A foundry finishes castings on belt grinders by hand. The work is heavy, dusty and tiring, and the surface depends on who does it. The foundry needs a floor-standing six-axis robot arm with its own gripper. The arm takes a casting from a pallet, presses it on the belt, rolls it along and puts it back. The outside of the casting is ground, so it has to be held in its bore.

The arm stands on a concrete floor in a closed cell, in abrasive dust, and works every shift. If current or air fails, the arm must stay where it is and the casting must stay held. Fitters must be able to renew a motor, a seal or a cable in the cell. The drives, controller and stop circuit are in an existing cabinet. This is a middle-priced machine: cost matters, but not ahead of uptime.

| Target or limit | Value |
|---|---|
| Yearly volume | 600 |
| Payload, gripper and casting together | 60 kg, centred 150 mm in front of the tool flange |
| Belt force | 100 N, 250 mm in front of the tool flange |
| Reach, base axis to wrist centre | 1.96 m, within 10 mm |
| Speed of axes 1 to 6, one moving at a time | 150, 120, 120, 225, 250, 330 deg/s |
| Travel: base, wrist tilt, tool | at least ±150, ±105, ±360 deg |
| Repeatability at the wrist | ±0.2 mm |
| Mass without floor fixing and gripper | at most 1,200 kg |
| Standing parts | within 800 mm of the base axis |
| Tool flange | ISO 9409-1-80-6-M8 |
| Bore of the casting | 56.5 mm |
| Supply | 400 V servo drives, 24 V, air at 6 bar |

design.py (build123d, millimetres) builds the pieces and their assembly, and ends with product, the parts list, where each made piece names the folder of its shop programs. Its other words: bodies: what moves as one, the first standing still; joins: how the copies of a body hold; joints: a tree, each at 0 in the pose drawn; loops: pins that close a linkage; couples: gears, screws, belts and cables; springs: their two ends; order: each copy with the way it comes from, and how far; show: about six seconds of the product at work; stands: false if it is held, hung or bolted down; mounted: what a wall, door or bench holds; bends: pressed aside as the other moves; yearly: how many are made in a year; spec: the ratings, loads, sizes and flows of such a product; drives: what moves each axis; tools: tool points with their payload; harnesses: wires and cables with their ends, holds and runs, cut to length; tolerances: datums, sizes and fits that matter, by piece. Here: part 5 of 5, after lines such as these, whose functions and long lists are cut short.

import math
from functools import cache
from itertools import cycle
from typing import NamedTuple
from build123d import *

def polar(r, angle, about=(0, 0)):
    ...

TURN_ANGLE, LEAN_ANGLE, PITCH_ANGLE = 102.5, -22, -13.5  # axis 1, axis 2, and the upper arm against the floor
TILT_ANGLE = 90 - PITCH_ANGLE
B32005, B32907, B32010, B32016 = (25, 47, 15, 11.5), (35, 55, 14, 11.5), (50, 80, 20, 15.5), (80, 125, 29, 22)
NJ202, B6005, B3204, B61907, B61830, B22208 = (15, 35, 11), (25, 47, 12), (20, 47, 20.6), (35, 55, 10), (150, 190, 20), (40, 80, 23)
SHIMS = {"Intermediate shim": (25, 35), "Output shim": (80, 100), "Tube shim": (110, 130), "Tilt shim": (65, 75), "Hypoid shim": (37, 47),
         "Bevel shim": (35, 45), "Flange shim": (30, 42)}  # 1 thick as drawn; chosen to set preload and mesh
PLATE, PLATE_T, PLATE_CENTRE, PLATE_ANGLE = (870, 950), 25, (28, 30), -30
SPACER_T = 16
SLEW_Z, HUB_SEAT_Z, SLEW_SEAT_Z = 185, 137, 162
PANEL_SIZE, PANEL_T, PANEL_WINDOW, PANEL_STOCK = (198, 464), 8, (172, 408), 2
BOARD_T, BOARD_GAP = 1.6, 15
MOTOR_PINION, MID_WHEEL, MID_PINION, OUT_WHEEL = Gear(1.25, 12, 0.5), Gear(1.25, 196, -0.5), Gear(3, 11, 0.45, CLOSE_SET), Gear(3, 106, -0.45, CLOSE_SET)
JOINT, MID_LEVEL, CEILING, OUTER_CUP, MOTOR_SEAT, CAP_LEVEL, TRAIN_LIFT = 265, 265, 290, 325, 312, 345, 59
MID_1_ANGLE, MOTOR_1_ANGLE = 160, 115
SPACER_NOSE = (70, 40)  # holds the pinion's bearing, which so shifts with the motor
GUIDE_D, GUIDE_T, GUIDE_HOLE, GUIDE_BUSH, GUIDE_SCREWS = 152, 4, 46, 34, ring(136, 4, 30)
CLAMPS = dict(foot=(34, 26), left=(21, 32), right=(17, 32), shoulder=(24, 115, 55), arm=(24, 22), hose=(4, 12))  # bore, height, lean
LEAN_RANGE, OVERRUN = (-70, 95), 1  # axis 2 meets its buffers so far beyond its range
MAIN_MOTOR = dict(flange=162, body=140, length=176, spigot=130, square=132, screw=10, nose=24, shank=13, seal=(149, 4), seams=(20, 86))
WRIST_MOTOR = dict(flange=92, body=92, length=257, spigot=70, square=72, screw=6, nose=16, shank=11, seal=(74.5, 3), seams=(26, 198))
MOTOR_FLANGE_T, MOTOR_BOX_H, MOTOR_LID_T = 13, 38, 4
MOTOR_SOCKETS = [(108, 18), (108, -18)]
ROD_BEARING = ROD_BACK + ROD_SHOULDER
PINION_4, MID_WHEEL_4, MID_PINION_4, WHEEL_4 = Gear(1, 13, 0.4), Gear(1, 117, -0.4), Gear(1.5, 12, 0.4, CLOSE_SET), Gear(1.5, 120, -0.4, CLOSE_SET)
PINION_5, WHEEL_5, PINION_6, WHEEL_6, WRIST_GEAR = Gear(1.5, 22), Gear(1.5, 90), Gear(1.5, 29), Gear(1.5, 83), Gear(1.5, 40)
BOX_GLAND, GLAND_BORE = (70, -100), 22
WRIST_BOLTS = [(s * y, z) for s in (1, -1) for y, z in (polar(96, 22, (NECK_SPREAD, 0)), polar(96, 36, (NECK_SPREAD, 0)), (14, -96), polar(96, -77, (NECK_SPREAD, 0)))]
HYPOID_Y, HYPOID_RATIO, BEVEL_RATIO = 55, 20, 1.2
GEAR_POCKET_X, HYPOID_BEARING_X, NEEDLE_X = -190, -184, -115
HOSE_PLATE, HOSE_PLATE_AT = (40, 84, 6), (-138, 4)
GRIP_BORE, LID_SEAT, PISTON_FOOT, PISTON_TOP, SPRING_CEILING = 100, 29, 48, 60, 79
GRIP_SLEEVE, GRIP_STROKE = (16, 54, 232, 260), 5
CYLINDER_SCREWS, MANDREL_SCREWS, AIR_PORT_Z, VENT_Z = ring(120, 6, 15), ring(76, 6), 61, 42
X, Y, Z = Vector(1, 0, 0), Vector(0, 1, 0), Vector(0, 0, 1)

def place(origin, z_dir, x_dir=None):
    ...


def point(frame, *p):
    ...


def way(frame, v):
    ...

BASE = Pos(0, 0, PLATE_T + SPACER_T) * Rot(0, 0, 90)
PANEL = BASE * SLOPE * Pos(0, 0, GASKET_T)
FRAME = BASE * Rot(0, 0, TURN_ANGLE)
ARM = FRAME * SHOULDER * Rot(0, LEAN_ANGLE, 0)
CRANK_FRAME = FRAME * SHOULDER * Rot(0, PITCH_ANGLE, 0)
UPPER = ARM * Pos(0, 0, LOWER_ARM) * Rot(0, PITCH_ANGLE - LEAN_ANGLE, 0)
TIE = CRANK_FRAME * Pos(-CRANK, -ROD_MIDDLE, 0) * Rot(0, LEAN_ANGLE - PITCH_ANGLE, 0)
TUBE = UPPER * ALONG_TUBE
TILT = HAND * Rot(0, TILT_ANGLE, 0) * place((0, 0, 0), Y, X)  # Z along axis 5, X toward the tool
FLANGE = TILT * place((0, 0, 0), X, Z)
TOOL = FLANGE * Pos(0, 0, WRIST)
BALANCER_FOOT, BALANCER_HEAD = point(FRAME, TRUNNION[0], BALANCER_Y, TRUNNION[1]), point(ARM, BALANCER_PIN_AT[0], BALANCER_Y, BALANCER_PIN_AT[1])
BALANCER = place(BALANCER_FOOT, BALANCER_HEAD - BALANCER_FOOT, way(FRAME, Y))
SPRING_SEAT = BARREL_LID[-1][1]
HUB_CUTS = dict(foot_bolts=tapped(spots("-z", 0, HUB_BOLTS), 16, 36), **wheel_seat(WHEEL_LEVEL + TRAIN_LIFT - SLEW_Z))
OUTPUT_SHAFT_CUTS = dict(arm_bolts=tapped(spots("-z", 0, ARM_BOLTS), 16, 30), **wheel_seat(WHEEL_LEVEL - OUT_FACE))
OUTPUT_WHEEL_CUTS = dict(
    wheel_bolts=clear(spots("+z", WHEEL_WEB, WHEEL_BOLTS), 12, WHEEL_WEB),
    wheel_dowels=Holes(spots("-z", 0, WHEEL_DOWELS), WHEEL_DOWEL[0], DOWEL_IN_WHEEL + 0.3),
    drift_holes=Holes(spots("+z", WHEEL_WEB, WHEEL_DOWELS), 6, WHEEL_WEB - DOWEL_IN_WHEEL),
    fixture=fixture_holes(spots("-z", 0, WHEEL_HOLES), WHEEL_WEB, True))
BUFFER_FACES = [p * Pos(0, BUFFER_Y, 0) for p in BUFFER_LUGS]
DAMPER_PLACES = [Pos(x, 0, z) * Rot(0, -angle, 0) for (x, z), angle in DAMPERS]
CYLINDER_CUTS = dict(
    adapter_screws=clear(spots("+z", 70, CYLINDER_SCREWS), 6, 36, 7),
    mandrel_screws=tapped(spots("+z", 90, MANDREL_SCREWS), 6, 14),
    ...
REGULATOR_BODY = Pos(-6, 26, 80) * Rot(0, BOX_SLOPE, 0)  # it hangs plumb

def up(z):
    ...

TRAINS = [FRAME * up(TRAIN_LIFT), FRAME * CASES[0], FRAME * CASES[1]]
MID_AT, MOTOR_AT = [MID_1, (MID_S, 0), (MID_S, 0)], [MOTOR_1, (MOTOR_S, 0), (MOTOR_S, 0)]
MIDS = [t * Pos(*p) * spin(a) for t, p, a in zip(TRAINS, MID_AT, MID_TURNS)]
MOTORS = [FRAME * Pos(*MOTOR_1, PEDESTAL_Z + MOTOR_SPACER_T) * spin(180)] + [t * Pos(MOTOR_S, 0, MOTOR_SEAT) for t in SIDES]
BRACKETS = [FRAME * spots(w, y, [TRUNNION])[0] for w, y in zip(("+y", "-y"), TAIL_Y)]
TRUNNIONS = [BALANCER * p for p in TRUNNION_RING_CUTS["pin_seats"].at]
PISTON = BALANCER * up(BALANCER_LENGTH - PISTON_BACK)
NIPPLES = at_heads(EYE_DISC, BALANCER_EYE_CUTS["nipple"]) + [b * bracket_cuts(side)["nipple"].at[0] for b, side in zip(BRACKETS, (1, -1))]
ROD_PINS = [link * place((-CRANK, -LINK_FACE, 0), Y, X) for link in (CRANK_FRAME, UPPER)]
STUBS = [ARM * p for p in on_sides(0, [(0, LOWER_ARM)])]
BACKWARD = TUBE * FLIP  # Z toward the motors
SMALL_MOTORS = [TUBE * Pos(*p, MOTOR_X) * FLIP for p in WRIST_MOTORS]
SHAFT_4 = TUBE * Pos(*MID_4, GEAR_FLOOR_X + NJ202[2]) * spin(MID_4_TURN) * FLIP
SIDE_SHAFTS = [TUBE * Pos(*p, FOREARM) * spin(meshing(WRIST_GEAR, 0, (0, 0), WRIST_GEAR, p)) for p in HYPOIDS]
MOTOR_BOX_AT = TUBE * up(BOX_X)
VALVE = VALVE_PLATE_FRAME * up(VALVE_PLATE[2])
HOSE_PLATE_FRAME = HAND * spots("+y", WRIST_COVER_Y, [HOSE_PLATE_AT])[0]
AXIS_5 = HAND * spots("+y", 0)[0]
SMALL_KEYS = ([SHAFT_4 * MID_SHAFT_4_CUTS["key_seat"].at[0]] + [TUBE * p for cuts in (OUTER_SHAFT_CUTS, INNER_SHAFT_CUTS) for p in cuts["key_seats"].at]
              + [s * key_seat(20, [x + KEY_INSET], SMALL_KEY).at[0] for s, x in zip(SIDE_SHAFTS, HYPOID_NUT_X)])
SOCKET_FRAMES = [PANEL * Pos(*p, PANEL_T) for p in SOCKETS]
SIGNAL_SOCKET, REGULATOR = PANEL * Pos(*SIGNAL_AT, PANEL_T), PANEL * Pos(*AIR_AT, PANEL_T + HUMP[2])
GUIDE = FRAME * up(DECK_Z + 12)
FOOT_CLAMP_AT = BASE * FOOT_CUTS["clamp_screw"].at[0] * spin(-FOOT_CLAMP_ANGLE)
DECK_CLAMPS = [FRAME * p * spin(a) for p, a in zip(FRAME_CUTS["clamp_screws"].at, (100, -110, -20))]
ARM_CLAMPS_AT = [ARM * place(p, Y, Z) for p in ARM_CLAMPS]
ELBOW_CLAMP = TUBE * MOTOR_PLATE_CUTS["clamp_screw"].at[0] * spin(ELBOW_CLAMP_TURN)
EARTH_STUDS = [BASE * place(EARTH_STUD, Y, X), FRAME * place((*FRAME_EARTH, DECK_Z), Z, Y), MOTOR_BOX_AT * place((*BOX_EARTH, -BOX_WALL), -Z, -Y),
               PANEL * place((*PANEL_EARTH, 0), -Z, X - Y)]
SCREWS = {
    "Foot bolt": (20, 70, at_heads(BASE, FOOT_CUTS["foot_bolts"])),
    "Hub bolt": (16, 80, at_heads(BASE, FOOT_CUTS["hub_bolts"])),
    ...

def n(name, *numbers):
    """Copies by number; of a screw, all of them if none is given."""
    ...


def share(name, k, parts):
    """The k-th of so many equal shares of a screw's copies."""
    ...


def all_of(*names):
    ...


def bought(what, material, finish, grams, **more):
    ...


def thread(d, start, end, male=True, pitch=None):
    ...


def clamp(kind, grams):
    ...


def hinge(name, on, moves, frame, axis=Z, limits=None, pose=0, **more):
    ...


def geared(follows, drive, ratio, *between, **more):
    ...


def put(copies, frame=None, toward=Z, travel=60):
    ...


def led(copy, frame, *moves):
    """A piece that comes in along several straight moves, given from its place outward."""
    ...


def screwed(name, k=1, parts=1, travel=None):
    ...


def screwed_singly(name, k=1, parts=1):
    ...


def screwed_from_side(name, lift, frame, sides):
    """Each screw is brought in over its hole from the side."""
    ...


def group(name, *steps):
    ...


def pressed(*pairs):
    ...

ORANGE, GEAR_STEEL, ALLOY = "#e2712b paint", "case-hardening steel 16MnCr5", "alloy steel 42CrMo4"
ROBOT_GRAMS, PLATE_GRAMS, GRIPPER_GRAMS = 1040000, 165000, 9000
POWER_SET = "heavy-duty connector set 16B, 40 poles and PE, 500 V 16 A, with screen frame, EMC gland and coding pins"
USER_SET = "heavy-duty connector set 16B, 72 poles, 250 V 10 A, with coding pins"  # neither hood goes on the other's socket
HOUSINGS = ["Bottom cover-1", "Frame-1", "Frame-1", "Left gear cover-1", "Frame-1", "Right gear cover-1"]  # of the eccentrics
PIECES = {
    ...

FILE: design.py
    "Anchor bolt": bought("bonded floor anchor sleeve M16 with hexagon bolt and washer", "steel", "zinc steel", 100),
    "Tie rod screw": {"bought": "ISO10642 M10x25"}, "Pin flange screw": {"bought": "ISO10642 M8x20"},
    "Inspection plug": bought("screw plug M36x1.5, head 44 x 14", "steel", ORANGE, 245, threads=[thread(36, 0, -12, pitch=1.5)]),
    "Board spacer": bought("hexagon standoff M5 x 15, male and female", "brass", "nickel", 7, threads=[thread(5, 0, -PANEL_T), thread(5, BOARD_GAP, BOARD_GAP - 9, False)]),
    "Earth stud": bought("earth stud M6 with two nuts and toothed washers", "brass", "nickel", 12, threads=[thread(6, 0, -6)]),
    "Stop washer": bought("large washer 13 x 37 x 3, ISO 7093", "steel", "zinc steel", 22),
    **{name: bought(f"shim ring {bore} x {outside} x 1", "steel", "steel", round(0.006 * (outside ** 2 - bore ** 2))) for name, (bore, outside) in SHIMS.items()},
    "Guide band": bought("PTFE piston guide strip 9.7 x 1.5, cut to length", "plastic", "black plastic", 13, flexible=True),
    "Pin set screw": bought("dog point set screw M8x16, ISO 4028", "steel", "blackened steel", 4, threads=[thread(8, 0, -12)]),
    "Brake button": bought("board push button 24 V 4 A with long plunger", "plastic", "black plastic", 4),
    "Panel socket": bought(POWER_SET, "aluminium", "#77787c paint", 260), "Plug hood": bought(POWER_SET, "aluminium", "#b9babe paint", 380),
    "User socket": bought(USER_SET, "aluminium", "#77787c paint", 260), "User hood": bought(USER_SET, "aluminium", "#b9babe paint", 380),
    "Gasket stop": bought("washer 8 x 16 x 2, DIN 1440", "steel", "zinc steel", 2),
    "Signal socket": bought("M23 signal connector set, 6 poles", "brass", "nickel", 60, threads=[thread(20, 0, -12, pitch=1.5)]),
    "Signal plug": bought("M23 signal connector set, 6 poles", "brass", "nickel", 110),
    "Air regulator": bought("air filter regulator, 10 bar, with bulkhead outlet M16x1.5", "aluminium", "#9a9da2 paint", 380, threads=[thread(16, 0, -15, pitch=1.5)]),
    "Regulator nut": bought("hex lock nut M16x1.5, 22 across flats, 5 high", "brass", "nickel", 9, threads=[thread(16, 0, 5, False, 1.5)]),
    "Gripper valve": bought("solenoid valve 3/2, normally closed, 24 V 2 W, with push-in fittings", "aluminium", "aluminium", 260),
    "Air fitting": bought("push-in fitting M5 for 4 mm hose", "brass", "nickel", 8, threads=[thread(5, 0, -4)]),
    "Vent silencer": bought("silencer M5", "brass", "nickel", 7, threads=[thread(5, 0, -4)]),
    "Expanding sleeve": bought("elastomer spring sleeve 54 x 16 x 28", "rubber", "#4a4540 rubber", 71),
    "Cable bushing": bought(f"split cable bushing {GUIDE_BUSH} mm", "rubber", "black rubber", 20),
    "Cable gland": bought("cable gland M32x1.5", "brass", ORANGE, 90, threads=[thread(32, 0, -11, pitch=1.5)]),
    "Gland nut": bought("hex lock nut M32x1.5, 36 across flats, 4 high", "brass", "nickel", 10, threads=[thread(32, 0, 4, False, 1.5)]),
    "Foot clamp": clamp("foot", 45), "Left clamp": clamp("left", 40), "Right clamp": clamp("right", 38),
    "Shoulder clamp": clamp("shoulder", 110), "Arm clamp": clamp("arm", 36), "Hose clamp": clamp("hose", 16),
    **{name: {"bought": f"ISO4762 M{d}x{length}"} for name, (d, length, _) in SCREWS.items()},
}


def stationary(name, *numbers):
    return [copy for part in ("motor", "stator", "brake", "resolver", "motor O ring") for copy in n(f"{name} {part}", *numbers)]


def output(k):
    return [f"Output shaft-{k - 1}", f"Output wheel-{k}", f"Main cone-{k - 1}", f"Cover cone-{k - 1}", f"Output shim-{k - 1}", f"Centring sleeve-{k - 1}",
            *n("Wheel dowel", 2 * k - 1, 2 * k), *share("Wheel bolt", k, 3)]


def pin_screws(k):
    return n("Pin flange screw", *range(6 * k - 5, 6 * k + 1))


def rod_pin(k):
    return [f"{name}-{k}" for name in ("Tie rod pin", "Rod inner ring", "Tie rod washer", "Tie rod screw")] + pin_screws(k)


BODIES = {
    "foot": ["Foot-1"],
    "frame": [*all_of("Frame", "Bottom cover", "Slewing outer ring", "Outer ring bolt", "Frame bolt", "Hub seal", "Cable guide", "Cable bushing", "Guide screw", "Left clamp", "Right clamp", "Shoulder clamp",
                      "Stop pin", "Stop washer", "Stop screw", "Left gear cover", "Right gear cover", "Gear cover screw", "Motor spacer", "Pinion outer ring", "Long motor screw", "Motor screw",
                      "Motor lid screw", "Left bracket", "Right bracket", "Bracket screw", "Buffer screw"), *n("Zero mark screw", 1, 2, 3, 4),
              *[c for name in ("Main cup", "Cover cup", "Shoulder cap", "Trunnion bush", "Trunnion seal", "Zero mark", "Buffer") for c in n(name, 1, 2)],
              *n("Vent plug", 1, 2, 3), *n("Oil plug", 2, 3, 4), "Earth stud-2", *n("Grease nipple", 2, 3), *n("Eccentric", *range(1, 7)),
              *n("Main seal", 1, 2, 3), *n("Motor lid", 1, 2, 3), *n("Motor gasket", 1, 2, 3), *n("Small cup", *range(1, 7)), *n("Dowel", 1, 2, 3, 4, 8, 9), *stationary("Main", 1, 2, 3)],
    **{f"intermediate {k}": [f"Intermediate shaft-{k}", f"Intermediate wheel-{k}", f"Large key-{k}", f"Intermediate shim-{k}", *n("Small cone", 2 * k - 1, 2 * k)] for k in (1, 2, 3)},
    "rotor 1": ["Pinion shaft-1", "Motor pinion-1", "Main rotor-1", "Pinion inner ring-1"], **{f"rotor {k}": [f"Main rotor-{k}", f"Motor pinion-{k}"] for k in (2, 3)},
    "lower arm": [*all_of("Lower arm", "Arm bolt", "Damper screw", "Crank outer ring", "Balancer pin", "Pin set screw"), *output(2), "Zero mark-3", *share("Zero mark screw", 3, 3),
                  *[c for name in ("Damper", "Arm clamp", "Stub shaft", "Stub screw", "Elbow cone", "Elbow nut") for c in n(name, 1, 2)]],
    "crank": [*all_of("Crank", "Crank bolt", "Crank inner ring"), *output(3), *rod_pin(1)],
    "tie rod": ["Tie rod-1", *[c for name in ("Rod outer ring", "Rod circlip", "Rod seal", "Rod back seal") for c in n(name, 1, 2)]],
    "barrel": [*all_of("Barrel", "Barrel head", "Trunnion ring", "Barrel lid", "Barrel lid screw", "Breather", "Inspection plug", "Rod bush", "Rod wiper", "Outer spring", "Inner spring"), *n("Trunnion pin", 1, 2)],
    "balancer rod": [*all_of("Balancer rod", "Balancer piston", "Guide band", "Balancer eye", "Eye needle bearing", "Grease nipple"), *n("Eye seal", 1, 2)],
    "upper arm": [*all_of("Elbow housing", "Valve plate", "Gripper valve", "Side cover", "Side plate screw", "Valve screw", "Axis 4 cover", "Axis 4 cover screw", "Wrist motor screw",
                          "Motor box", "Motor box lid", "Motor box screw", "Box lid screw", "Cable gland", "Gland nut", "Drum seal"), "Arm clamp-3", *n("Dowel", 5, 6), *rod_pin(2),
                  *n("Oil plug", 5, 6), "Earth stud-3", "Motor box gasket-1",
                  *[c for name in ("Elbow cup", "Elbow seal", "Pivot cap", "Tube cup", "Axis 4 eccentric", "Axis 4 outer ring") for c in n(name, 1, 2)], *stationary("Wrist", 1, 2, 3)],
    "intermediate 4": [*all_of("Axis 4 shaft", "Axis 4 intermediate wheel", "Small key"), *n("Axis 4 inner ring", 1, 2)],
    **{f"rotor {k}": [f"Wrist rotor-{k - 3}", f"Axis {k} pinion-1"] for k in (4, 5, 6)},
    "tube": [*all_of("Tube", "Axis 4 wheel", "Tube screw", "Drive seal", "Wrist housing", "Wrist O ring", "Wrist bolt", "Wrist cover", "Wrist cover screw", "Tube shim", "Tilt shim", "Hose plate",
                     "Hose clamp", "Hose plate screw", "Bearing carrier", "Tilt cone"), "Oil plug-1", "Pivot cap-3", "Tilt cup-2", "Small cup-7", *n("Drum seal", 2, 3),
             *n("Dowel", 10, 11), *n("Hypoid shim", 1, 2, 3, 4), *[c for name in ("Tube cone", "Circlip", "Drive outer ring", "Hypoid outer ring", "Hypoid needle bearing") for c in n(name, 1, 2)]],
    "outer shaft": [*all_of("Outer drive shaft", "Axis 5 wheel", "Outer shaft circlip", "Outer shaft gear"), *n("Drive inner ring", 1, 2), *n("Drive needle bearing", 1, 2), *n("Small key", 2, 3)],
    "inner shaft": [*all_of("Inner drive shaft", "Axis 6 wheel", "Shaft washer", "Shaft screw", "Inner shaft gear"), *n("Small key", 4, 5)],
    "side shaft 5": ["Tilt hypoid pinion-1", "Axis 5 side gear-1", "Hypoid inner ring-1", "Small key-6", "Hypoid nut-1"],
    "side shaft 6": ["Turn hypoid pinion-1", "Axis 6 side gear-1", "Hypoid inner ring-2", "Small key-7", "Hypoid nut-2"],
    "tilt housing": [*all_of("Tilt housing", "Tilt hypoid wheel", "Hypoid wheel screw", "Flange cup", "Flange seal", "Tilt cap", "Tilt cup"),
                     "Tilt cone-2", "Tilt shim-2", "Flange cup-2", "Small cup-8"],
    "bevel shaft": ["Bevel pinion-1", "Turn hypoid wheel-1", "Flange cone-2", "Small cone-7", "Flange nut-2", "Intermediate shim-4", *n("Bevel shim", 1, 2)],
    "flange": [*all_of("Flange shaft", "Bevel wheel", "Flange cone", "Flange nut", "Gripper adapter", "Gripper cylinder", "Mandrel", "Rod O ring", "Expanding sleeve", "Air fitting", "Vent silencer",
                       "Tool screw", "Cylinder screw", "Mandrel screw", "Flange key", "Flange shim", "Bevel spacer", "Gripper lid", "Gripper spring"), "Piston O ring-2", "Small cone-8", "Dowel-7"],
    "draw rod": all_of("Draw rod", "Gripper piston", "Piston O ring", "Mandrel nose", "Nose screw"),
}

JOINTS = [
    hinge("axis 1", "foot", "frame", FRAME * up(SLEW_Z), Z, (-165, 165), TURN_ANGLE),
    hinge("axis 2", "frame", "lower arm", ARM, Y, LEAN_RANGE, LEAN_ANGLE),
    # The controller also keeps axis 2 + axis 3 above -30, where the counterweight nears the frame; each range is given alone
    hinge("axis 3", "lower arm", "upper arm", UPPER, Y, (-60, 65), PITCH_ANGLE - LEAN_ANGLE),
    hinge("axis 4", "upper arm", "tube", TUBE, Z, (-200, 200)),
    hinge("axis 5", "tube", "tilt housing", TILT, Z, (-120, 120), TILT_ANGLE),
    hinge("axis 6", "tilt housing", "flange", FLANGE, Z, (-400, 400)),
    {"name": "grip", "type": "slide", "on": "flange", "moves": "draw rod", "at": TOOL.position, "axis": way(TOOL, -Z), "range": [0, GRIP_STROKE]},
    hinge("crank", "frame", "crank", CRANK_FRAME, Y),
    hinge("tie rod", "upper arm", "tie rod", ROD_PINS[1]),
    hinge("balancer swing", "frame", "barrel", BALANCER, X),
    {"name": "balancer stroke", "type": "slide", "on": "barrel", "moves": "balancer rod", "at": BALANCER.position, "axis": way(BALANCER, Z), "range": [-115, 22]},
    *[hinge(f"intermediate {k}", "frame", f"intermediate {k}", p * up(MID_LEVEL)) for k, p in enumerate(MIDS, 1)],
    *[hinge(f"rotor {k}", "frame", f"rotor {k}", p) for k, p in enumerate(MOTORS, 1)],
    hinge("intermediate 4", "upper arm", "intermediate 4", SHAFT_4, -Z),
    *[hinge(f"rotor {k}", "upper arm", f"rotor {k}", p, -Z) for k, p in enumerate(SMALL_MOTORS, 4)],
    hinge("outer shaft", "tube", "outer shaft", TUBE), hinge("inner shaft", "tube", "inner shaft", TUBE),
    *[hinge(f"side shaft {k}", "tube", f"side shaft {k}", p * up(GEAR_POCKET_X)) for k, p in enumerate(SIDE_SHAFTS, 5)],
    hinge("bevel shaft", "tube", "bevel shaft", TILT),
]

COUPLES = [
    *[geared(f"intermediate {k}", drive, sign * OUT_WHEEL.teeth / MID_PINION.teeth, f"Intermediate shaft-{k}", f"Output wheel-{k}") for k, drive, sign in ((1, "axis 1", 1), (2, "axis 2", -1), (3, "crank", 1))],
    *[geared(f"rotor {k}", f"intermediate {k}", -MID_WHEEL.teeth / MOTOR_PINION.teeth, BODIES[f"rotor {k}"][1], f"Intermediate wheel-{k}") for k in (1, 2, 3)],
    geared("intermediate 4", "axis 4", -WHEEL_4.teeth / MID_PINION_4.teeth, "Axis 4 shaft-1", "Axis 4 wheel-1"),
    geared("rotor 4", "intermediate 4", -MID_WHEEL_4.teeth / PINION_4.teeth, "Axis 4 pinion-1", "Axis 4 intermediate wheel-1"),
    # The wrist is a differential: rotors 5 and 6 also turn with axis 4, and the bevel shaft with axis 5; each follows one drive here
    geared("side shaft 5", "axis 5", HYPOID_RATIO, "Tilt hypoid pinion-1", "Tilt hypoid wheel-1", unit=True),
    geared("outer shaft", "side shaft 5", -1, "Outer shaft gear-1", "Axis 5 side gear-1"),
    geared("rotor 5", "outer shaft", -WHEEL_5.teeth / PINION_5.teeth, "Axis 5 pinion-1", "Axis 5 wheel-1"),
    geared("bevel shaft", "axis 6", -BEVEL_RATIO, "Bevel pinion-1", "Bevel wheel-1", unit=True),
    geared("side shaft 6", "bevel shaft", -HYPOID_RATIO, "Turn hypoid pinion-1", "Turn hypoid wheel-1", unit=True),
    geared("inner shaft", "side shaft 6", -1, "Inner shaft gear-1", "Axis 6 side gear-1"),
    geared("rotor 6", "inner shaft", -WHEEL_6.teeth / PINION_6.teeth, "Axis 6 pinion-1", "Axis 6 wheel-1"),
]


def motor_steps(name, k, pinion, at, *extra):
    return [group(f"{name} motor {k}", put([*stationary(name, k)[:4], f"{name} rotor-{k}"]), put(f"{name} motor O ring-{k}", at, -Z), put(pinion, at, -Z), *extra),
            put(f"@{name} motor {k}", at, Z, 300)]


def rings(name, k=1):
    return [f"{name} outer ring-{k}", f"{name} inner ring-{k}"]


def keyed(k):
    return put(f"Small key-{k}", SMALL_KEYS[k - 1], Z, 6)


def intermediate_seat(k):
    at = TRAINS[k - 1]
    return [put(f"Eccentric-{2 * k - 1}", at), put(f"Small cup-{2 * k - 1}", at)]


def intermediate_unit(k):
    """Wheel and cones go on under the bench press, with the shaft on the anvil."""
    at = TRAINS[k - 1]
    return group(f"intermediate {k}", put(f"Intermediate shaft-{k}"), put(f"Large key-{k}", MIDS[k - 1], X, 8), put(f"Intermediate wheel-{k}", at),
                 put(f"Intermediate shim-{k}", at), put(f"Small cone-{2 * k}", at), put(f"Small cone-{2 * k - 1}", at, -Z))


def wheel_steps(k):
    at = TRAINS[k - 1]
    return [put(n("Wheel dowel", 2 * k - 1, 2 * k), at), put(f"Output wheel-{k}", at, Z, 130), screwed("Wheel bolt", k, 3)]


def shoulder_steps(k, cover):
    at, side = TRAINS[k - 1], k - 1
    return [put(f"Main seal-{k}", at, -Z, 130), put(f"Main cup-{side}", at, Z, 110), *intermediate_seat(k),
            group(f"train {k}", put(f"Output shaft-{side}"), put(f"Main cone-{side}", at, Z, 170), *wheel_steps(k),
                  intermediate_unit(k), put(f"@intermediate {k}", at, Vector(*MID_AT[k - 1]).normalized(), 130)),
            put(f"@train {k}", at, Z, 180),  # a fixture holds both shafts in mesh while they are lowered
            put(f"Output shim-{side}", at), put(f"Cover cone-{side}", at), put(n("Dowel", 2 * side - 1, 2 * side), at),
            group(f"cover {k}", put(cover), put(f"Eccentric-{2 * k}", at, -Z), put([f"Cover cup-{side}", f"Small cup-{2 * k}"], at, -Z, 70), put([f"Shoulder cap-{side}", f"Vent plug-{k}"], at)),
            put(f"@cover {k}", at, Z, 80), screwed("Gear cover screw", side, 2),
            *motor_steps("Main", k, f"Motor pinion-{k}", at), *screwed_singly("Motor screw", side, 2)]


def elbow_steps(k):
    return [put(f"{name}-{k}", STUBS[k - 1], Z, 100) for name in ("Stub shaft", "Stub screw", "Elbow seal", "Elbow cup", "Elbow cone", "Elbow nut", "Pivot cap")]


# The bottom cover is let down on the hub while the intermediate shaft of axis 1 is slid into mesh, its lower cone under the output wheel.
COVER_DROP, MESH_SHIFT = B32005[2] + 1, 10
COVER_UNIT = ["Bottom cover-1", "Main seal-1", *rings("Slewing"), *n("Outer ring bolt"), "Eccentric-1", "Small cup-1"]
GEAR_UNIT = group(
    "gear unit",
    put("Bottom cover-1"), put("Main seal-1", FRAME), put(rings("Slewing"), FRAME, -Z), screwed("Outer ring bolt"), put("Hub-1", FRAME, -Z, 200),
    *intermediate_seat(1), *wheel_steps(1), intermediate_unit(1),
    {**led("@intermediate 1", FRAME, (*polar(MESH_SHIFT, MID_1_ANGLE), 0), (0, 0, 130)), "aside": {copy: way(FRAME, Z * -COVER_DROP) for copy in COVER_UNIT}},
    put(n("Dowel", 8, 9), FRAME),
    group("frame", put("Frame-1"), put("Eccentric-2", FRAME, -Z, 100), put("Small cup-2", FRAME, -Z, 100)), put("@frame", FRAME, Z, 110), screwed("Frame bolt"),
    put("Hub seal-1", FRAME), put("Cable guide-1", FRAME), screwed("Guide screw"), put("Cable bushing-1", FRAME), put(["Left clamp-1", "Right clamp-1", "Shoulder clamp-1"], FRAME, Z, 20),
    put("Stop pin-1", FRAME, -Z), put("Stop washer-1", FRAME), screwed("Stop screw"), put(["Vent plug-1", "Earth stud-2"], FRAME, Z, 20), put(n("Oil plug", 2, 3, 4), FRAME, -Z, 20),
    *shoulder_steps(2, "Left gear cover-1"), *shoulder_steps(3, "Right gear cover-1"),
    group("motor spacer", put("Motor spacer-1"), put(rings("Pinion"), FRAME, Z, 90)), led("@motor spacer", FRAME, (0, 0, SPACER_NOSE[1] + 4), (0, 100, 0), (-220, 0, 0)),
    *motor_steps("Main", 1, "Pinion shaft-1", FRAME, put("Motor pinion-1", FRAME, -Z)), *screwed_singly("Long motor screw"),
    *[step for k in (1, 2, 3) for step in (put(f"Motor gasket-{k}", MOTORS[k - 1]), put(f"Motor lid-{k}", MOTORS[k - 1]), screwed("Motor lid screw", k, 3))],
    put(n("Zero mark", 1, 2), FRAME), *[screwed("Zero mark screw", k, 3, 40) for k in (1, 2)],
    *[step for k, p in enumerate(BUFFER_FACES, 1) for step in (put(f"Buffer-{k}", FRAME * p), screwed("Buffer screw", k, 2))])

LOWER_ARM_UNIT = group(
    "lower arm",
    put("Lower arm-1"), led("Arm clamp-2", ARM, (0, 40, 0), (0, 0, -348), (-220, 0, 0)), led("Arm clamp-1", ARM, (0, 20, 0), (-220, 0, 0)),
    *[put(f"Damper-{k}", ARM * p, X, 120) for k, p in enumerate(DAMPER_PLACES, 1)], *[screwed("Damper screw", k, 4) for k in (1, 2, 3, 4)],
    put("Zero mark-3", ARM, Y), screwed("Zero mark screw", 3, 3), put(rings("Crank"), ARM, -Y), put("Crank-1", ARM, -Y), put("Tie rod pin-1", ARM, Y), put(pin_screws(1), ARM, Y, 25))

BALANCER_UNIT = group(
    "balancer",
    put("Barrel-1"), put("Barrel head-1", BALANCER), put("Trunnion ring-1", BALANCER, -Z), *[put(f"Trunnion pin-{k}", p) for k, p in enumerate(TRUNNIONS, 1)], put("Rod bush-1", BALANCER), put("Rod wiper-1", BALANCER),
    group("balancer rod", put("Balancer rod-1"), put("Balancer piston-1", BALANCER, -Z), put("Guide band-1", BALANCER, -Z)), put("@balancer rod", BALANCER, -Z, 900),
    put(["Outer spring-1", "Inner spring-1"], BALANCER, -Z, 500), put("Barrel lid-1", BALANCER, -Z), screwed("Barrel lid screw"),
    put("Inspection plug-1", BALANCER, Y), put("Balancer eye-1", BALANCER), put("Eye needle bearing-1", BALANCER, X),
    put("Eye seal-1", BALANCER, -X), put("Eye seal-2", BALANCER, X), put("Grease nipple-1", BALANCER))

WRIST_UNIT = group(
    "wrist",
    put("Wrist housing-1"), put("Small cup-7", TILT, -Z), put("Turn hypoid wheel-1", TILT, Z, 220), put("Bevel shim-2", TILT, Z, 200),
    group("carrier", put("Bearing carrier-1"), put("Tilt cup-2", TILT)), led("@carrier", AXIS_5, (0, 0, 50), (220, 0, 0)),
    led("Drum seal-3", AXIS_5, (0, 0, 30), (220, 0, 0)), put("Drum seal-2", TILT, Z, 90),
    group("tilt housing", put("Tilt housing-1"), put("Tilt shim-2", TILT, -Z), put("Tilt cone-2", TILT, -Z), put("Flange cup-2", TILT, Z, 150),
          put("Flange cup-1", FLANGE), put("Small cup-8", FLANGE, -Z), put("Tilt hypoid wheel-1", TILT), screwed("Hypoid wheel screw")),
    put("@tilt housing", TILT, Z, 220),
    group("bevel pinion", put("Bevel pinion-1"), put("Bevel shim-1", TILT, -Z, 80), put("Flange cone-2", TILT, -Z, 80)), put("@bevel pinion", TILT, Z, 230),
    *[put(copy, TILT, -Z) for copy in ("Intermediate shim-4", "Small cone-7", "Flange nut-2", "Pivot cap-3")],
    led("Bevel wheel-1", TILT, (0, 0, 14), (30, 0, 0), (0, 0, 150)),
    group("flange shaft", put("Flange shaft-1"), put("Flange seal-1", FLANGE, -Z, 140), put("Flange cone-1", FLANGE, -Z, 130), put("Flange shim-1", FLANGE, -Z, 80), put("Flange key-1", FLANGE, X, 8)),
    put("@flange shaft", FLANGE, Z, 200), *[put(copy, FLANGE, -Z) for copy in ("Bevel spacer-1", "Small cone-8", "Flange nut-1", "Tilt cap-1")], put("Tilt cup-1", TILT),
    group("wrist cover", put("Wrist cover-1"), put("Tilt shim-1", TILT, -Z), put("Tilt cone-1", TILT, -Z), put("Oil plug-1", TILT)), put("@wrist cover", TILT), screwed("Wrist cover screw"),
    put(n("Hypoid needle bearing", 1, 2), TUBE, -Z, 130), put(n("Hypoid shim", 1, 2), TUBE, -Z, 80),
    *[step for k, name in ((1, "Tilt"), (2, "Turn")) for step in (
        group(f"side shaft {k + 4}", put(f"{name} hypoid pinion-1"), put(rings("Hypoid", k), TUBE, -Z, 70)),
        put(f"@side shaft {k + 4}", TUBE, -Z, 200), put(f"Hypoid shim-{k + 2}", TUBE, -Z), put(f"Circlip-{k}", TUBE, -Z), keyed(k + 5), put(f"Axis {k + 4} side gear-1", TUBE, -Z),
        put(f"Hypoid nut-{k}", TUBE, -Z))],
    put("Wrist O ring-1", TUBE, -Z), put("Hose plate-1", TILT), screwed("Hose plate screw"), put("Hose clamp-1", TILT))

UPPER_ARM_UNIT = group(
    "upper arm",
    put("Elbow housing-1"), put("Tube cup-1", TUBE), put("Tube cup-2", BACKWARD, Z, 100), put("Tie rod pin-2", UPPER, Y), put(pin_screws(2), UPPER, Y, 25),
    group("tube", put("Tube-1"), put("Drum seal-1", BACKWARD, Z, 330), put("Tube cone-1", BACKWARD, Z, 320), put("Drive seal-1", TUBE)),
    put("@tube", TUBE, Z, 330), put("Tube cone-2", BACKWARD, Z, 100), put("Tube shim-1", BACKWARD, Z, 100),
    put("Axis 4 eccentric-1", BACKWARD, Z, 90), put(rings("Axis 4", 1), BACKWARD, Z, 90), put("Axis 4 wheel-1", BACKWARD, Z, 90), screwed("Tube screw"),
    group("outer shaft", put("Outer drive shaft-1"), put("Drive needle bearing-1", BACKWARD), put("Drive needle bearing-2", TUBE),
          put(rings("Drive", 2), TUBE), keyed(3), put("Outer shaft gear-1", TUBE)),
    put("@outer shaft", TUBE, Z, 780), put(rings("Drive", 1), BACKWARD), keyed(2), put("Axis 5 wheel-1", BACKWARD), put("Outer shaft circlip-1", BACKWARD),
    group("inner shaft", put("Inner drive shaft-1"), keyed(5), put("Inner shaft gear-1", TUBE)), put("@inner shaft", TUBE, Z, 810), keyed(4), put("Axis 6 wheel-1", BACKWARD), put("Shaft washer-1", BACKWARD), screwed("Shaft screw"),
    group("axis 4 shaft", put("Axis 4 shaft-1"), keyed(1), put("Axis 4 intermediate wheel-1", BACKWARD), put("Axis 4 inner ring-2", BACKWARD)), put("@axis 4 shaft", BACKWARD, Z, 90),
    put(n("Dowel", 5, 6), BACKWARD), group("axis 4 cover", put("Axis 4 cover-1"), put("Axis 4 eccentric-2", TUBE), put("Axis 4 outer ring-2", TUBE)), put("@axis 4 cover", BACKWARD, Z, 30),
    screwed("Axis 4 cover screw"), put(n("Oil plug", 5, 6), BACKWARD), put("Arm clamp-3", ELBOW_CLAMP, Z, 20),
    put(n("Dowel", 10, 11), TUBE), WRIST_UNIT, put("@wrist", TUBE), *screwed_from_side("Wrist bolt", 70, TUBE, [(2 * y, 2 * z, 0) for y, z in WRIST_BOLTS]),
    put(["Valve plate-1", "Side cover-1"], VALVE), screwed("Side plate screw"), put("Gripper valve-1", VALVE), screwed("Valve screw"))

PANEL_UNIT = group(
    "panel",
    put("Connector panel-1"), put(["Panel socket-1", "User socket-1", "Signal socket-1"], PANEL), put("Earth stud-4", PANEL, -Z), screwed("Socket screw"), put("Air regulator-1", PANEL), put("Regulator nut-1", PANEL, -Z),
    put(n("Board spacer", *range(1, 9)), PANEL, -Z), group("brake board", put("Brake board-1"), put(n("Brake button", *range(1, 7)), PANEL)),
    put("@brake board", PANEL, -Z), put("Measurement board-1", PANEL, -Z), screwed("Board screw"), put("Button membrane-1", PANEL), put("Button guard-1", PANEL), screwed("Guard screw"))

GRIPPER_UNIT = group(
    "gripper",
    put("Gripper cylinder-1"), put("Rod O ring-1", TOOL), put("Mandrel-1", TOOL), screwed("Mandrel screw"),
    group("piston", put("Gripper piston-1"), put("Piston O ring-1", TOOL, -Z), put("Draw rod-1", TOOL), put("Gripper spring-1", TOOL, Z, 220)), put("@piston", TOOL, -Z, 240),
    group("gripper lid", put("Gripper lid-1"), put("Piston O ring-2", TOOL)), put("@gripper lid", TOOL, -Z),
    put("Expanding sleeve-1", TOOL), put("Mandrel nose-1", TOOL), screwed("Nose screw"), put("Air fitting-1", TOOL, X), put("Vent silencer-1", TOOL, -Y))

ROBOT = group(
    "robot",
    put("Foot-1"), put("Foot clamp-1", BASE, -Z, 110), put("Earth stud-1", BASE, Y),
    GEAR_UNIT, put("@gear unit", BASE, Z, 100), screwed("Hub bolt"), screwed("Inner ring bolt"),
    LOWER_ARM_UNIT, put("@lower arm", FRAME, Z, 600), *[led(f"Centring sleeve-{k}", FRAME, (0, y, 0), (450, 0, 0)) for k, y in ((1, -130), (2, 105))],
    *screwed_from_side("Arm bolt", 76, FRAME, [X * 450]), *screwed_from_side("Crank bolt", 102, FRAME, [X * 450]),
    UPPER_ARM_UNIT, put("@upper arm", ARM, Z, 200), *elbow_steps(1), *elbow_steps(2),
    group("tie rod", put("Tie rod-1"), put(rings("Rod", 1), TIE, Y), put(rings("Rod", 2), TIE, Y), put(n("Rod circlip", 1, 2), TIE, Y),
          put(n("Rod seal", 1, 2), TIE, Y), put(n("Rod back seal", 1, 2), TIE, -Y)),
    put("@tie rod", TIE, Y, 40), *[put(f"Tie rod {name}-{k}", TIE, Y, 26) for k in (1, 2) for name in ("washer", "screw")],
    BALANCER_UNIT, led("@balancer", FRAME, (0, 0, 20), (-850, 0, 0)), led("Balancer pin-1", ARM, (0, -62, 0), (100, 0, 0)), put("Pin set screw-1", ARM, X, 25),
    *[step for k, name in ((1, "Left"), (2, "Right")) for step in (
        group(f"bracket {k}", put(f"{name} bracket-1"), put(f"Trunnion bush-{k}", BRACKETS[k - 1], -Z), put(f"Trunnion seal-{k}", BRACKETS[k - 1], -Z), put(f"Grease nipple-{k + 1}", NIPPLES[k])),
        put(f"@bracket {k}", BRACKETS[k - 1], Z, 30), screwed("Bracket screw", k, 2))],
    put("Breather-1", BALANCER, -Z),  # in place of the draw bolt
    *[step for k in (1, 2, 3) for step in (*motor_steps("Wrist", k, f"Axis {k + 3} pinion-1", BACKWARD), screwed("Wrist motor screw", k, 3))],
    put("Motor box-1", BACKWARD), screwed("Motor box screw"), put("Cable gland-1", TUBE), put("Gland nut-1", BACKWARD), put("Earth stud-3", BACKWARD),
    put("Panel gasket-1", PANEL), put(n("Gasket stop", 1, 2, 3, 4), PANEL), PANEL_UNIT, put("@panel", PANEL), screwed("Panel screw"),
    put("Motor box gasket-1", BACKWARD), put("Motor box lid-1", BACKWARD), screwed("Box lid screw"), put("Bottom gasket-1", BASE, -Z), put("Bottom plate-1", BASE, -Z), screwed("Bottom screw"))

ORDER = [put("Floor plate-1"), put([*n("Anchor bolt", 1, 2, 3, 4), *n("Floor anchor", 1, 2, 3, 4), *n("Guide spacer", 1, 2, 3)], BASE),
         ROBOT, put("@robot", BASE), *screwed_from_side("Foot bolt", 90, BASE, [X * 400, X * -500, X * -500]), put(["Plug hood-1", "User hood-1", "Signal plug-1"], PANEL),
         put("Dowel-7", TOOL), put("Gripper adapter-1", TOOL), screwed("Tool screw"), GRIPPER_UNIT, put("@gripper", TOOL), screwed("Cylinder screw")]

# All threads are set with thread locker, and the metal joints of the oil rooms and motor box with flange sealant; neither is listed
JOINS = [
    *pressed(("Main seal-1", "Bottom cover-1"), ("Hub seal-1", "Frame-1"), ("Cable bushing-1", "Cable guide-1"), ("Pinion outer ring-1", "Motor spacer-1"), ("Pinion inner ring-1", "Pinion shaft-1"),
             ("Pinion shaft-1", "Main rotor-1"), *[(c, "Bottom cover-1") for c in n("Dowel", 8, 9)],
             *[(f"Wheel dowel-{k}", shaft) for k, shaft in enumerate(sorted(["Hub-1", *n("Output shaft", 1, 2)] * 2), 1)],
             *[(f"Small cup-{k}", f"Eccentric-{k}") for k in range(1, 7)],
             *[(f"Eccentric-{k}", housing) for k, housing in enumerate(HOUSINGS, 1)], *[(f"Small cone-{k}", f"Intermediate shaft-{(k + 1) // 2}") for k in range(1, 7)],
             *[(f"Intermediate wheel-{k}", f"Intermediate shaft-{k}") for k in (1, 2, 3)], *[BODIES[f"rotor {k}"][:2] for k in range(1, 7)]),
    *[join for k, side in ((1, "Left"), (2, "Right")) for join in pressed(
        (f"Main seal-{k + 1}", "Frame-1"), (f"Main cup-{k}", "Frame-1"), (f"Main cone-{k}", f"Output shaft-{k}"), (f"Cover cone-{k}", f"Output shaft-{k}"),
        (f"Cover cup-{k}", f"{side} gear cover-1"), (f"Shoulder cap-{k}", f"{side} gear cover-1"), (f"Trunnion bush-{k}", f"{side} bracket-1"), (f"Trunnion seal-{k}", f"{side} bracket-1"), (f"Trunnion pin-{k}", "Trunnion ring-1"),
        (f"Rod outer ring-{k}", "Tie rod-1"), (f"Rod seal-{k}", "Tie rod-1"), (f"Rod back seal-{k}", "Tie rod-1"), (f"Eye seal-{k}", "Balancer eye-1"),
        (f"Centring sleeve-{k}", f"Output shaft-{k}"), (f"Centring sleeve-{k}", ("Lower arm-1", "Crank-1")[k - 1]), (f"Stub shaft-{k}", "Lower arm-1"),
        (f"Axis 4 outer ring-{k}", f"Axis 4 eccentric-{k}"), (f"Elbow cup-{k}", "Elbow housing-1"), (f"Elbow seal-{k}", "Elbow housing-1"),
        (f"Pivot cap-{k}", "Elbow housing-1"), (f"Elbow cone-{k}", f"Stub shaft-{k}"), (f"Tube cup-{k}", "Elbow housing-1"), (f"Tube cone-{k}", "Tube-1"),
        (f"Axis 4 inner ring-{k}", "Axis 4 shaft-1"), (f"Drive inner ring-{k}", "Outer drive shaft-1"), (f"Drive needle bearing-{k}", "Outer drive shaft-1"),
        (f"Hypoid outer ring-{k}", "Wrist housing-1"), (f"Hypoid needle bearing-{k}", "Wrist housing-1"), (f"Drum seal-{k + 1}", "Wrist housing-1"),
        BODIES[f"side shaft {k + 4}"][:2], BODIES[f"side shaft {k + 4}"][:3:2])],
    *pressed(("Crank inner ring-1", "Crank-1"), ("Tie rod pin-1", "Crank-1"), ("Tie rod pin-2", "Elbow housing-1"), ("Rod bush-1", "Barrel head-1"), ("Rod wiper-1", "Barrel head-1"),
             ("Eye needle bearing-1", "Balancer eye-1"), ("Drum seal-1", "Elbow housing-1"), ("Axis 4 eccentric-1", "Elbow housing-1"), ("Axis 4 eccentric-2", "Axis 4 cover-1"),
             ("Axis 4 intermediate wheel-1", "Axis 4 shaft-1"), ("Drive outer ring-1", "Axis 4 wheel-1"), ("Drive outer ring-2", "Tube-1"), ("Drive seal-1", "Tube-1"),
             ("Outer shaft gear-1", "Outer drive shaft-1"), ("Inner shaft gear-1", "Inner drive shaft-1"),
             *[(c, "Wrist housing-1") for c in ("Pivot cap-3", "Small cup-7", "Bearing carrier-1")], ("Tilt cup-2", "Bearing carrier-1"), ("Tilt cone-1", "Wrist cover-1"),
             *[(c, "Bevel pinion-1") for c in ("Flange cone-2", "Small cone-7")], *[(c, "Flange shaft-1") for c in ("Bevel wheel-1", "Flange cone-1", "Small cone-8", "Dowel-7")],
             *[(c, "Tilt housing-1") for c in ("Tilt cup-1", "Tilt cone-2", "Small cup-8", *n("Flange cup", 1, 2), "Flange seal-1", "Tilt cap-1")]),
    ["Barrel head-1", "Barrel-1", "weld"], ["Trunnion ring-1", "Barrel-1", "weld"],  # MAG, all round
    *[[c, "Brake board-1", "solder"] for c in n("Brake button", *range(1, 7))],
]

# ================================================================ wiring
# The controller stands in a cabinet of its own; its stop chain removes motor power and RELEASE, which applies all brakes.
# Rails, all from the cabinet:
#   motor power  six servo drives, 400 V three-phase: 10 A on axes 1 to 3 (4 x 2.5), 3 A on axes 4 to 6 (4 x 0.75); right hood
#   +24V brakes  2.7 A, and RELEASE from the brake contactor; right hood, brake board, a pair of AWG20 to each brake
#   +24V logic   0.2 A with the RS-422 link; round plug, measurement board (5 V step-down, cell), an 8-core cable to each resolver and PTC
#   VALVE        24 V 0.1 A from a digital output; left hood, a pair of AWG22 to the gripper valve; without current or without air the springs grip
#   earth        a core to each motor, and a wire of its own to a stud on the foot, the frame, the motor box and the panel; contact 31 is the PE of socket and hood
#   screens      those of the motor cables are clamped on the socket's screen frame, that of the floor cable in the hood's gland; its brake cores have an inner screen
#   air          6 bar; filter regulator, 6 mm hose through the arm to the valve, 4 mm hose to the wrist and, coiled, on to the gripper
MOTOR_AMPS, BRAKE_AMPS = (10, 10, 10, 3, 3, 3), (0.6, 0.6, 0.6, 0.3, 0.3, 0.3)
AXES = range(1, 7)
PHASES = (("U", "brown"), ("V", "black"), ("W", "grey"), ("PE", "green-yellow"))
CORE_COLOURS = ("white", "brown", "green", "yellow", "grey", "pink", "blue", "red")
LINK_NETS = ("+24V", "TXP", "RXP", "GND", "TXN", "RXN")
BRAKE_NETS = (("+24V", "red"), ("RELEASE", "orange"), ("GND", "blue"))


def resolver_nets(k):
    return [f"EXC{k}", "PULL", f"SIN{k}", "REF", f"COS{k}", "REF", f"PTC{k - 1}", f"PTC{k}" if k < 6 else "GND"]


def end(on, by, frame, at, out, **more):
    return {"on": on, "by": by, "at": point(frame, *at), "out": way(frame, out), **more}


def hold(frame, at, along, by=None):
    return {"at": point(frame, *at), "along": way(frame, Vector(along).normalized()), **({"by": by} if by else {})}


def clamped(by, frame, kind):
    _, height, *lean = CLAMPS[kind]
    return hold(frame * up(height) * Rot(0, -sum(lean), 0), (0, 0, 0), X, by)


def run(*via, cover=None):
    return {"via": list(via), "cover": cover} if cover else list(via)


def via(frame, *points):
    return [point(frame, *p) for p in points]


def cable(kind, start, finish, cores=None, **more):
    return {"kind": kind, "from": start, "to": finish, **({"cores": [[net, str(a), str(b), *rest] for net, a, b, *rest in cores]} if cores else {}), **more}


def power_cores(k):
    return [(net + str(k) * (net != "PE"), 4 * (k - 1) + j, j, colour, MOTOR_AMPS[k - 1] * (net != "PE")) for j, (net, colour) in enumerate(PHASES, 1)]


def signal_cores(nets):
    return [(net, j, j, colour, 0.1) for j, (net, colour) in enumerate(zip(nets, CORE_COLOURS), 1)]


def motor_end(k, side):
    if k <= 3:
        return end(f"Main motor-{k}", f"M17 {6 + 2 * side}", MOTORS[k - 1], (*MOTOR_SOCKETS[side], MAIN_MOTOR["length"] - MOTOR_BOX_H - 10), -Z, keyed="axis number")
    return end(f"Wrist motor-{k - 3}", ("Mini-Fit 2x3", "Micro-Fit 2x4")[side], SMALL_MOTORS[k - 4], (0, (12, -12)[side], WRIST_MOTOR["length"] + 8), Z,
               row=way(SMALL_MOTORS[k - 4], X), keyed="axis number")


# The cables lie untied in one flat turn in the foot, which winds up like a clock spring as axis 1 turns
FOOT_LOOP = [(*polar(r, angle), z) for r, angle, z in ((185, 120, 55), (205, 80, 35), (210, 40, 26), (210, 0, 24), (210, -40, 24), (200, -80, 24), (175, -115, 26),
                                                      (125, -145, 36), (60, -165, 72), (8, -170, 160), (0, 0, 270))]
ROBOT_HARNESS = {
    "name": "Robot", "after": "@panel",
    "ends": {
        "power": end("Panel socket-1", "spring", SOCKET_FRAMES[0], (0, 0, -PANEL_T - 6), -Z,
                     pins={str(k + 1): point(SOCKET_FRAMES[0], 8 * (k // 4 - 3), 6 * (k % 4 - 1.5), -PANEL_T - 6) for k in range(31)}),
        **{f"earth{k}": end(f"Earth stud-{k}", "ring M6", p, (0, 0, 5), X, row=way(p, Z)) for k, p in enumerate(EARTH_STUDS, 1)},
        "user": end("User socket-1", "spring", SOCKET_FRAMES[1], (0, 0, -PANEL_T - 6), -Z, row=way(PANEL, X), pitch=6),
        "link": end("Signal socket-1", "solder", SIGNAL_SOCKET, (0, 0, -12), -Z, row=way(PANEL, Y), pitch=2.5),
        "air": end("Air regulator-1", "fitting", REGULATOR, (0, 0, -26), -Z),
        **{f"brakes{k}": {"board": "Brake board-1", "ref": f"J{k}", "keyed": "number"} for k in (1, 2, 3)},
        **{f"board{k}": {"board": "Measurement board-1", "ref": f"J{k}", "keyed": "axis number"} for k in range(1, 8)},
        **{f"{name}{k}": motor_end(k, side) for k in AXES for side, name in enumerate(("motor", "resolver"))},
        "coil": end("Gripper valve-1", "M8 3", VALVE, (0, 71, 20), Y),
        "valve": end("Gripper valve-1", "fitting", VALVE, (38, -14, 14), X),
    },
    "holds": {
        "signals": hold(BASE, (-335, 105, 62), (0.5, -1, 0)), "brakes": hold(BASE, (-385, -120, 66), (0.5, 1, 0)), "panel": hold(BASE, (-262, 0, 66), X),
        "foot": clamped("Foot clamp-1", FOOT_CLAMP_AT, "foot"), "centre": hold(GUIDE, (0, 0, 6), Z, "Cable bushing-1"),
        "left": clamped("Left clamp-1", DECK_CLAMPS[0], "left"), "right": clamped("Right clamp-1", DECK_CLAMPS[1], "right"),
        "shoulder": clamped("Shoulder clamp-1", DECK_CLAMPS[2], "shoulder"),
        **{f"arm{k}": clamped(f"Arm clamp-{k}", p, "arm") for k, p in enumerate([*ARM_CLAMPS_AT, ELBOW_CLAMP], 1)},
        "gland": hold(MOTOR_BOX_AT, (*BOX_GLAND, 5), Z, "Cable gland-1"),
    },
    "runs": [
        *[run(f"board{k}", length, "signals") for k, length in enumerate((95, 105, 120, 90, 100, 115, 105), 1)],
        *[run(f"brakes{k}", length, "brakes") for k, length in enumerate((56, 48, 60), 1)],
        *[run(name, length, "panel", cover="ties") for name, length in (("signals", 135), ("brakes", 180), ("power", 215))],
        run("user", 180, "panel"), run("link", 240, "panel"), run("air", 240, "panel"),
        run("earth1", 300, "panel"), run("centre", 145, "earth2"), run("gland", 180, "earth3"), run("earth4", 135, "power"),
        run("panel", 136, "foot", cover="ties"),
        run("foot", 1505, *via(BASE, *FOOT_LOOP), "centre"),
        run("centre", 225, *via(FRAME, (-35, 35, 444)), "left", cover="orange sleeve"), run("centre", 210, *via(FRAME, (-25, -40, 444)), "right", cover="orange sleeve"),
        *[run("left", length, *via(FRAME, (-112, 255, z), (-200, 315, z + 5), (-300, 265, z + 20)), f"{name}1", cover="orange sleeve")
          for name, length, z in (("motor", 530, 385), ("resolver", 495, 400))],
        *[run(side, 265, f"{name}{k}", cover="orange sleeve") for side, k in (("left", 2), ("right", 3)) for name in ("motor", "resolver")],
        run("centre", 150, "shoulder", 580, *via(ARM, (10, -38, 0)), "arm1", 254, "arm2", 625, *via(ARM, (15, -8, 790), (-25, 0, 870)), "arm3", 285, "gland", cover="sleeve"),
        run("gland", 242, *via(MOTOR_BOX_AT, (56, -66, -30), (22, -28, -32), (-12, 16, -38)), "motor4"),
        run("gland", 260, *via(MOTOR_BOX_AT, (66, -62, -32), (48, -20, -36), (24, 30, -46)), "resolver4"),
        run("gland", 135, "motor5"), run("gland", 175, "resolver5"), run("gland", 120, "motor6"), run("gland", 145, "resolver6"),
        run("arm3", 715, *via(UPPER, (-185, 130, 60), (-150, 150, 230), (-60, 120, 330), (30, 120, 265), (100, 125, 310)), "coil", cover="sleeve"),
        run("arm3", 545, *via(UPPER, (-195, 130, 60), (-150, 155, 200), (-60, 140, 215), (0, 125, 150)), "valve"),
    ],
    "wires": [
        *[[net, f"power.{24 + j}", f"brakes1.{j}", f"AWG18 {colour}", sum(BRAKE_AMPS)] for j, (net, colour) in enumerate(BRAKE_NETS, 1)],
        *[[net, f"brakes{2 + (k > 3)}.{(k - 1) % 3 + 1 + 3 * j}", f"motor{k}.{5 + j}", f"AWG20 flex {colour}", BRAKE_AMPS[k - 1]]
          for k in AXES for j, (net, colour) in enumerate(((f"BRAKE{k}", "red"), ("GND", "blue")))],
        *[["PE", f"power.{27 + k}", f"earth{k}.1", "2.5 mm2 flex green-yellow"] for k in (1, 2, 3, 4)],
        ["VALVE", "user.1", "coil.1", "AWG22 flex brown", 0.1], ["GND", "user.2", "coil.3", "AWG22 flex blue", 0.1],
    ],
    "cables": [
        *[cable(f"4x{2.5 if k <= 3 else 0.75} screened robot cable", "power", f"motor{k}", power_cores(k)) for k in AXES],
        *[cable("8x0.14 screened robot cable", f"board{k}", f"resolver{k}", signal_cores(resolver_nets(k))) for k in AXES],
        cable("6x0.14 screened cable", "link", "board7", signal_cores(LINK_NETS)),
        cable("black PU hose 6x4", "air", "valve", d=6),
    ],
}


def coil(*spine):
    """Points along the turns of a coiled hose."""
    line = Edge.make_spline(via(UPPER, *spine))
    count = 6 * round(line.length / COIL_PITCH)
    return [point(place(line @ (k / count), line % (k / count), way(UPPER, Y).cross(line % (k / count))), *polar(COIL_D / 2, 60 * k), 0) for k in range(count + 1)]


COIL_D, COIL_PITCH = 30, 14
GRIPPER_HOSE = {
    "name": "Gripper hose",
    "ends": {"valve": end("Gripper valve-1", "fitting", VALVE, (-38, -14, 14), -X),
             "cylinder": end("Gripper cylinder-1", "fitting", TOOL * CYLINDER_CUTS["air_port"].at[0], (0, 0, 20), Z, drawn="Air fitting-1")},
    "holds": {"wrist": clamped("Hose clamp-1", HOSE_PLATE_FRAME * up(HOSE_PLATE[2]), "hose"),
              "tail1": hold(UPPER, (235, 138, 90), (1, 0, -0.6)), "tail2": hold(UPPER, (640, 142, 116), (1, 0, 0.6))},
    "runs": [run("valve", 110, "tail1"), run("tail2", 120, "wrist"),
             run("tail1", 630, *via(UPPER, (304, 138, 26), (376, 138, -13), (457, 138, -3), (544, 140, 43)), "tail2", cover="conduit 17"),
             run("wrist", 900, *coil((800, 140, 150), (809, 150, 110), (800, 150, 50)), "cylinder")],
    "cables": [cable("black PU hose 4x2.5", "valve", "cylinder", d=4)],
}


def floor_cable(name, plug, y, length, d, kind, cores=None):
    """From a plug on the panel down to the floor, where it goes on to the cabinet."""
    cabinet = {"by": "open", "at": point(BASE, FLOOR_CABLE_END, y, d / 2 + 3 - PLATE_T - SPACER_T), "out": way(BASE, X)}
    return {"name": name, "ends": {"plug": plug, "cabinet": cabinet}, "runs": [run("plug", length, "cabinet")], "cables": [cable(kind, "plug", "cabinet", cores, d=d)]}


FLOOR_CABLE_END = -760
HOODS = [end(socket, f"heavy-duty {poles}", p, (-91, 0, 66), -X, drawn=hood, amps=amps, keyed="insert and coding pins")
         for p, (socket, hood, poles, amps) in zip(SOCKET_FRAMES, (("Panel socket-1", "Plug hood-1", 40, 16), ("User socket-1", "User hood-1", 72, 10)))]
FLOOR_CABLES = [
    floor_cable("Power", HOODS[0], -130, 274, 24, "31x2.5 screened grey cable", [(net, pin, pin, *rest) for k in AXES for net, pin, _, *rest in power_cores(k)]
                + [(net, 24 + j, 24 + j, colour, sum(BRAKE_AMPS)) for j, (net, colour) in enumerate(BRAKE_NETS, 1)] + [("PE", pin, pin, "green-yellow", 0) for pin in range(28, 32)]),
    floor_cable("User signals", HOODS[1], -70, 300, 11, "12x0.75 grey cable", signal_cores(("VALVE", "GND"))),
    floor_cable("Serial link", end("Signal socket-1", "M23 6", SIGNAL_SOCKET, (0, 0, 72), Z, drawn="Signal plug-1"), -95, 345, 8, "6x0.5 screened grey cable", signal_cores(LINK_NETS)),
    floor_cable("Air supply", end("Air regulator-1", "fitting", REGULATOR * REGULATOR_BODY, (0, 48, -34), -Z), 90, 360, 10, "blue PU hose 10x7"),
]


def placed_within(holes, zone):
    return {"features": [{"at": point(p, 0, 0, -holes.depth / 2), "position": zone} for p in holes.at]}


# Both dowels of an output wheel carry torque, so neither stands in a slot: their holes are jig ground.
TOLERANCES = {name: placed_within(cuts["wheel_dowels"], 0.01) for name, cuts in (("Hub", HUB_CUTS), ("Output shaft", OUTPUT_SHAFT_CUTS), ("Output wheel", OUTPUT_WHEEL_CUTS))}

product = {
    "name": "Six-axis grinding cell robot, 60 kg",
    "yearly": 600,
    "pieces": PIECES,
    "bodies": BODIES,
    "joins": JOINS,
    "joints": JOINTS,
    "loops": [{"between": ["tie rod", "crank"], "at": point(ROD_PINS[0], 0, 0, ROD_BEARING + B22208[2] / 2), "axis": way(FRAME, Y)},
              {"between": ["balancer rod", "lower arm"], "at": BALANCER_HEAD, "axis": way(FRAME, Y)}],
    "couples": COUPLES,
    "springs": [{"copy": c, "from": ["barrel", point(BALANCER, 0, 0, SPRING_SEAT)], "to": ["balancer rod", PISTON.position]} for c in ("Outer spring-1", "Inner spring-1")]
    + [{"copy": "Gripper spring-1", "from": ["flange", point(TOOL, 0, 0, SPRING_CEILING)], "to": ["draw rod", point(TOOL, 0, 0, PISTON_TOP)]}],
    "bends": [["Expanding sleeve-1", "Mandrel nose-1"]],
    "drives": [
        {"joint": "axis 1", "by": ["Main motor-1", "Main rotor-1"], "rated": 2200, "peak": 5000, "speed": 150, "brake": True},
        {"joint": "axis 2", "by": ["Main motor-2", "Main rotor-2"], "rated": 2200, "peak": 5000, "speed": 120, "brake": True},
        {"joint": "axis 3", "by": ["Main motor-3", "Main rotor-3"], "rated": 2200, "peak": 5000, "speed": 120, "brake": True, "with": "axis 2"},
        {"joint": "axis 4", "by": ["Wrist motor-1", "Wrist rotor-1"], "rated": 290, "peak": 700, "speed": 225, "brake": True},
        {"joint": "axis 5", "by": ["Wrist motor-2", "Wrist rotor-2"], "rated": 240, "peak": 570, "speed": 250, "brake": True, "with": "axis 4"},
        {"joint": "axis 6", "by": ["Wrist motor-3", "Wrist rotor-3"], "rated": 120, "peak": 300, "speed": 330, "brake": True, "with": "axis 5"},  # and with axis 4
        {"joint": "grip", "by": ["Gripper cylinder-1", "Gripper piston-1"], "rated": 3300, "peak": 3600, "speed": 20},  # the springs grip; 6 bar in the 100 bore opens them with 4700
    ],
    "tools": [{"on": "Flange shaft-1", "at": point(TOOL, 0, 0, 150), "payload_kg": 60}],
    "order": ORDER,
    "tolerances": TOLERANCES,
    "harnesses": [ROBOT_HARNESS, GRIPPER_HOSE, *FLOOR_CABLES],
    "show": [{"move": dict(zip([joint["name"] for joint in JOINTS], pose)), "seconds": seconds} for *pose, seconds in (
        (0, 62, -13, 0, -49, 0, 0, 1.2), (0, 62, -13, 0, -49, 0, GRIP_STROKE, 0.4), (-110, 40, 5, 45, -135, 0, GRIP_STROKE, 1.5),
        (-95, 46, -4, -45, -135, 360, GRIP_STROKE, 1.8), (0, 0, 0, 0, 0, 0, GRIP_STROKE, 1.8), (0, 0, 0, 0, 0, 0, 0, 0.4))],
    "stands": False,
    "mounted": ["Floor plate-1", *n("Floor anchor", 1, 2, 3, 4), *n("Anchor bolt", 1, 2, 3, 4)],
    "spec": {"grams": ROBOT_GRAMS + PLATE_GRAMS + GRIPPER_GRAMS, "mates": [["Flange shaft-1", "PCD 80"]],
             "flows": [{"of": "air", "bar": 6, "in": point(TOOL, 60, 0, AIR_PORT_Z), "out": point(TOOL, -30, 0, PISTON_FOOT - 3), "bore": 2.5}]},
}
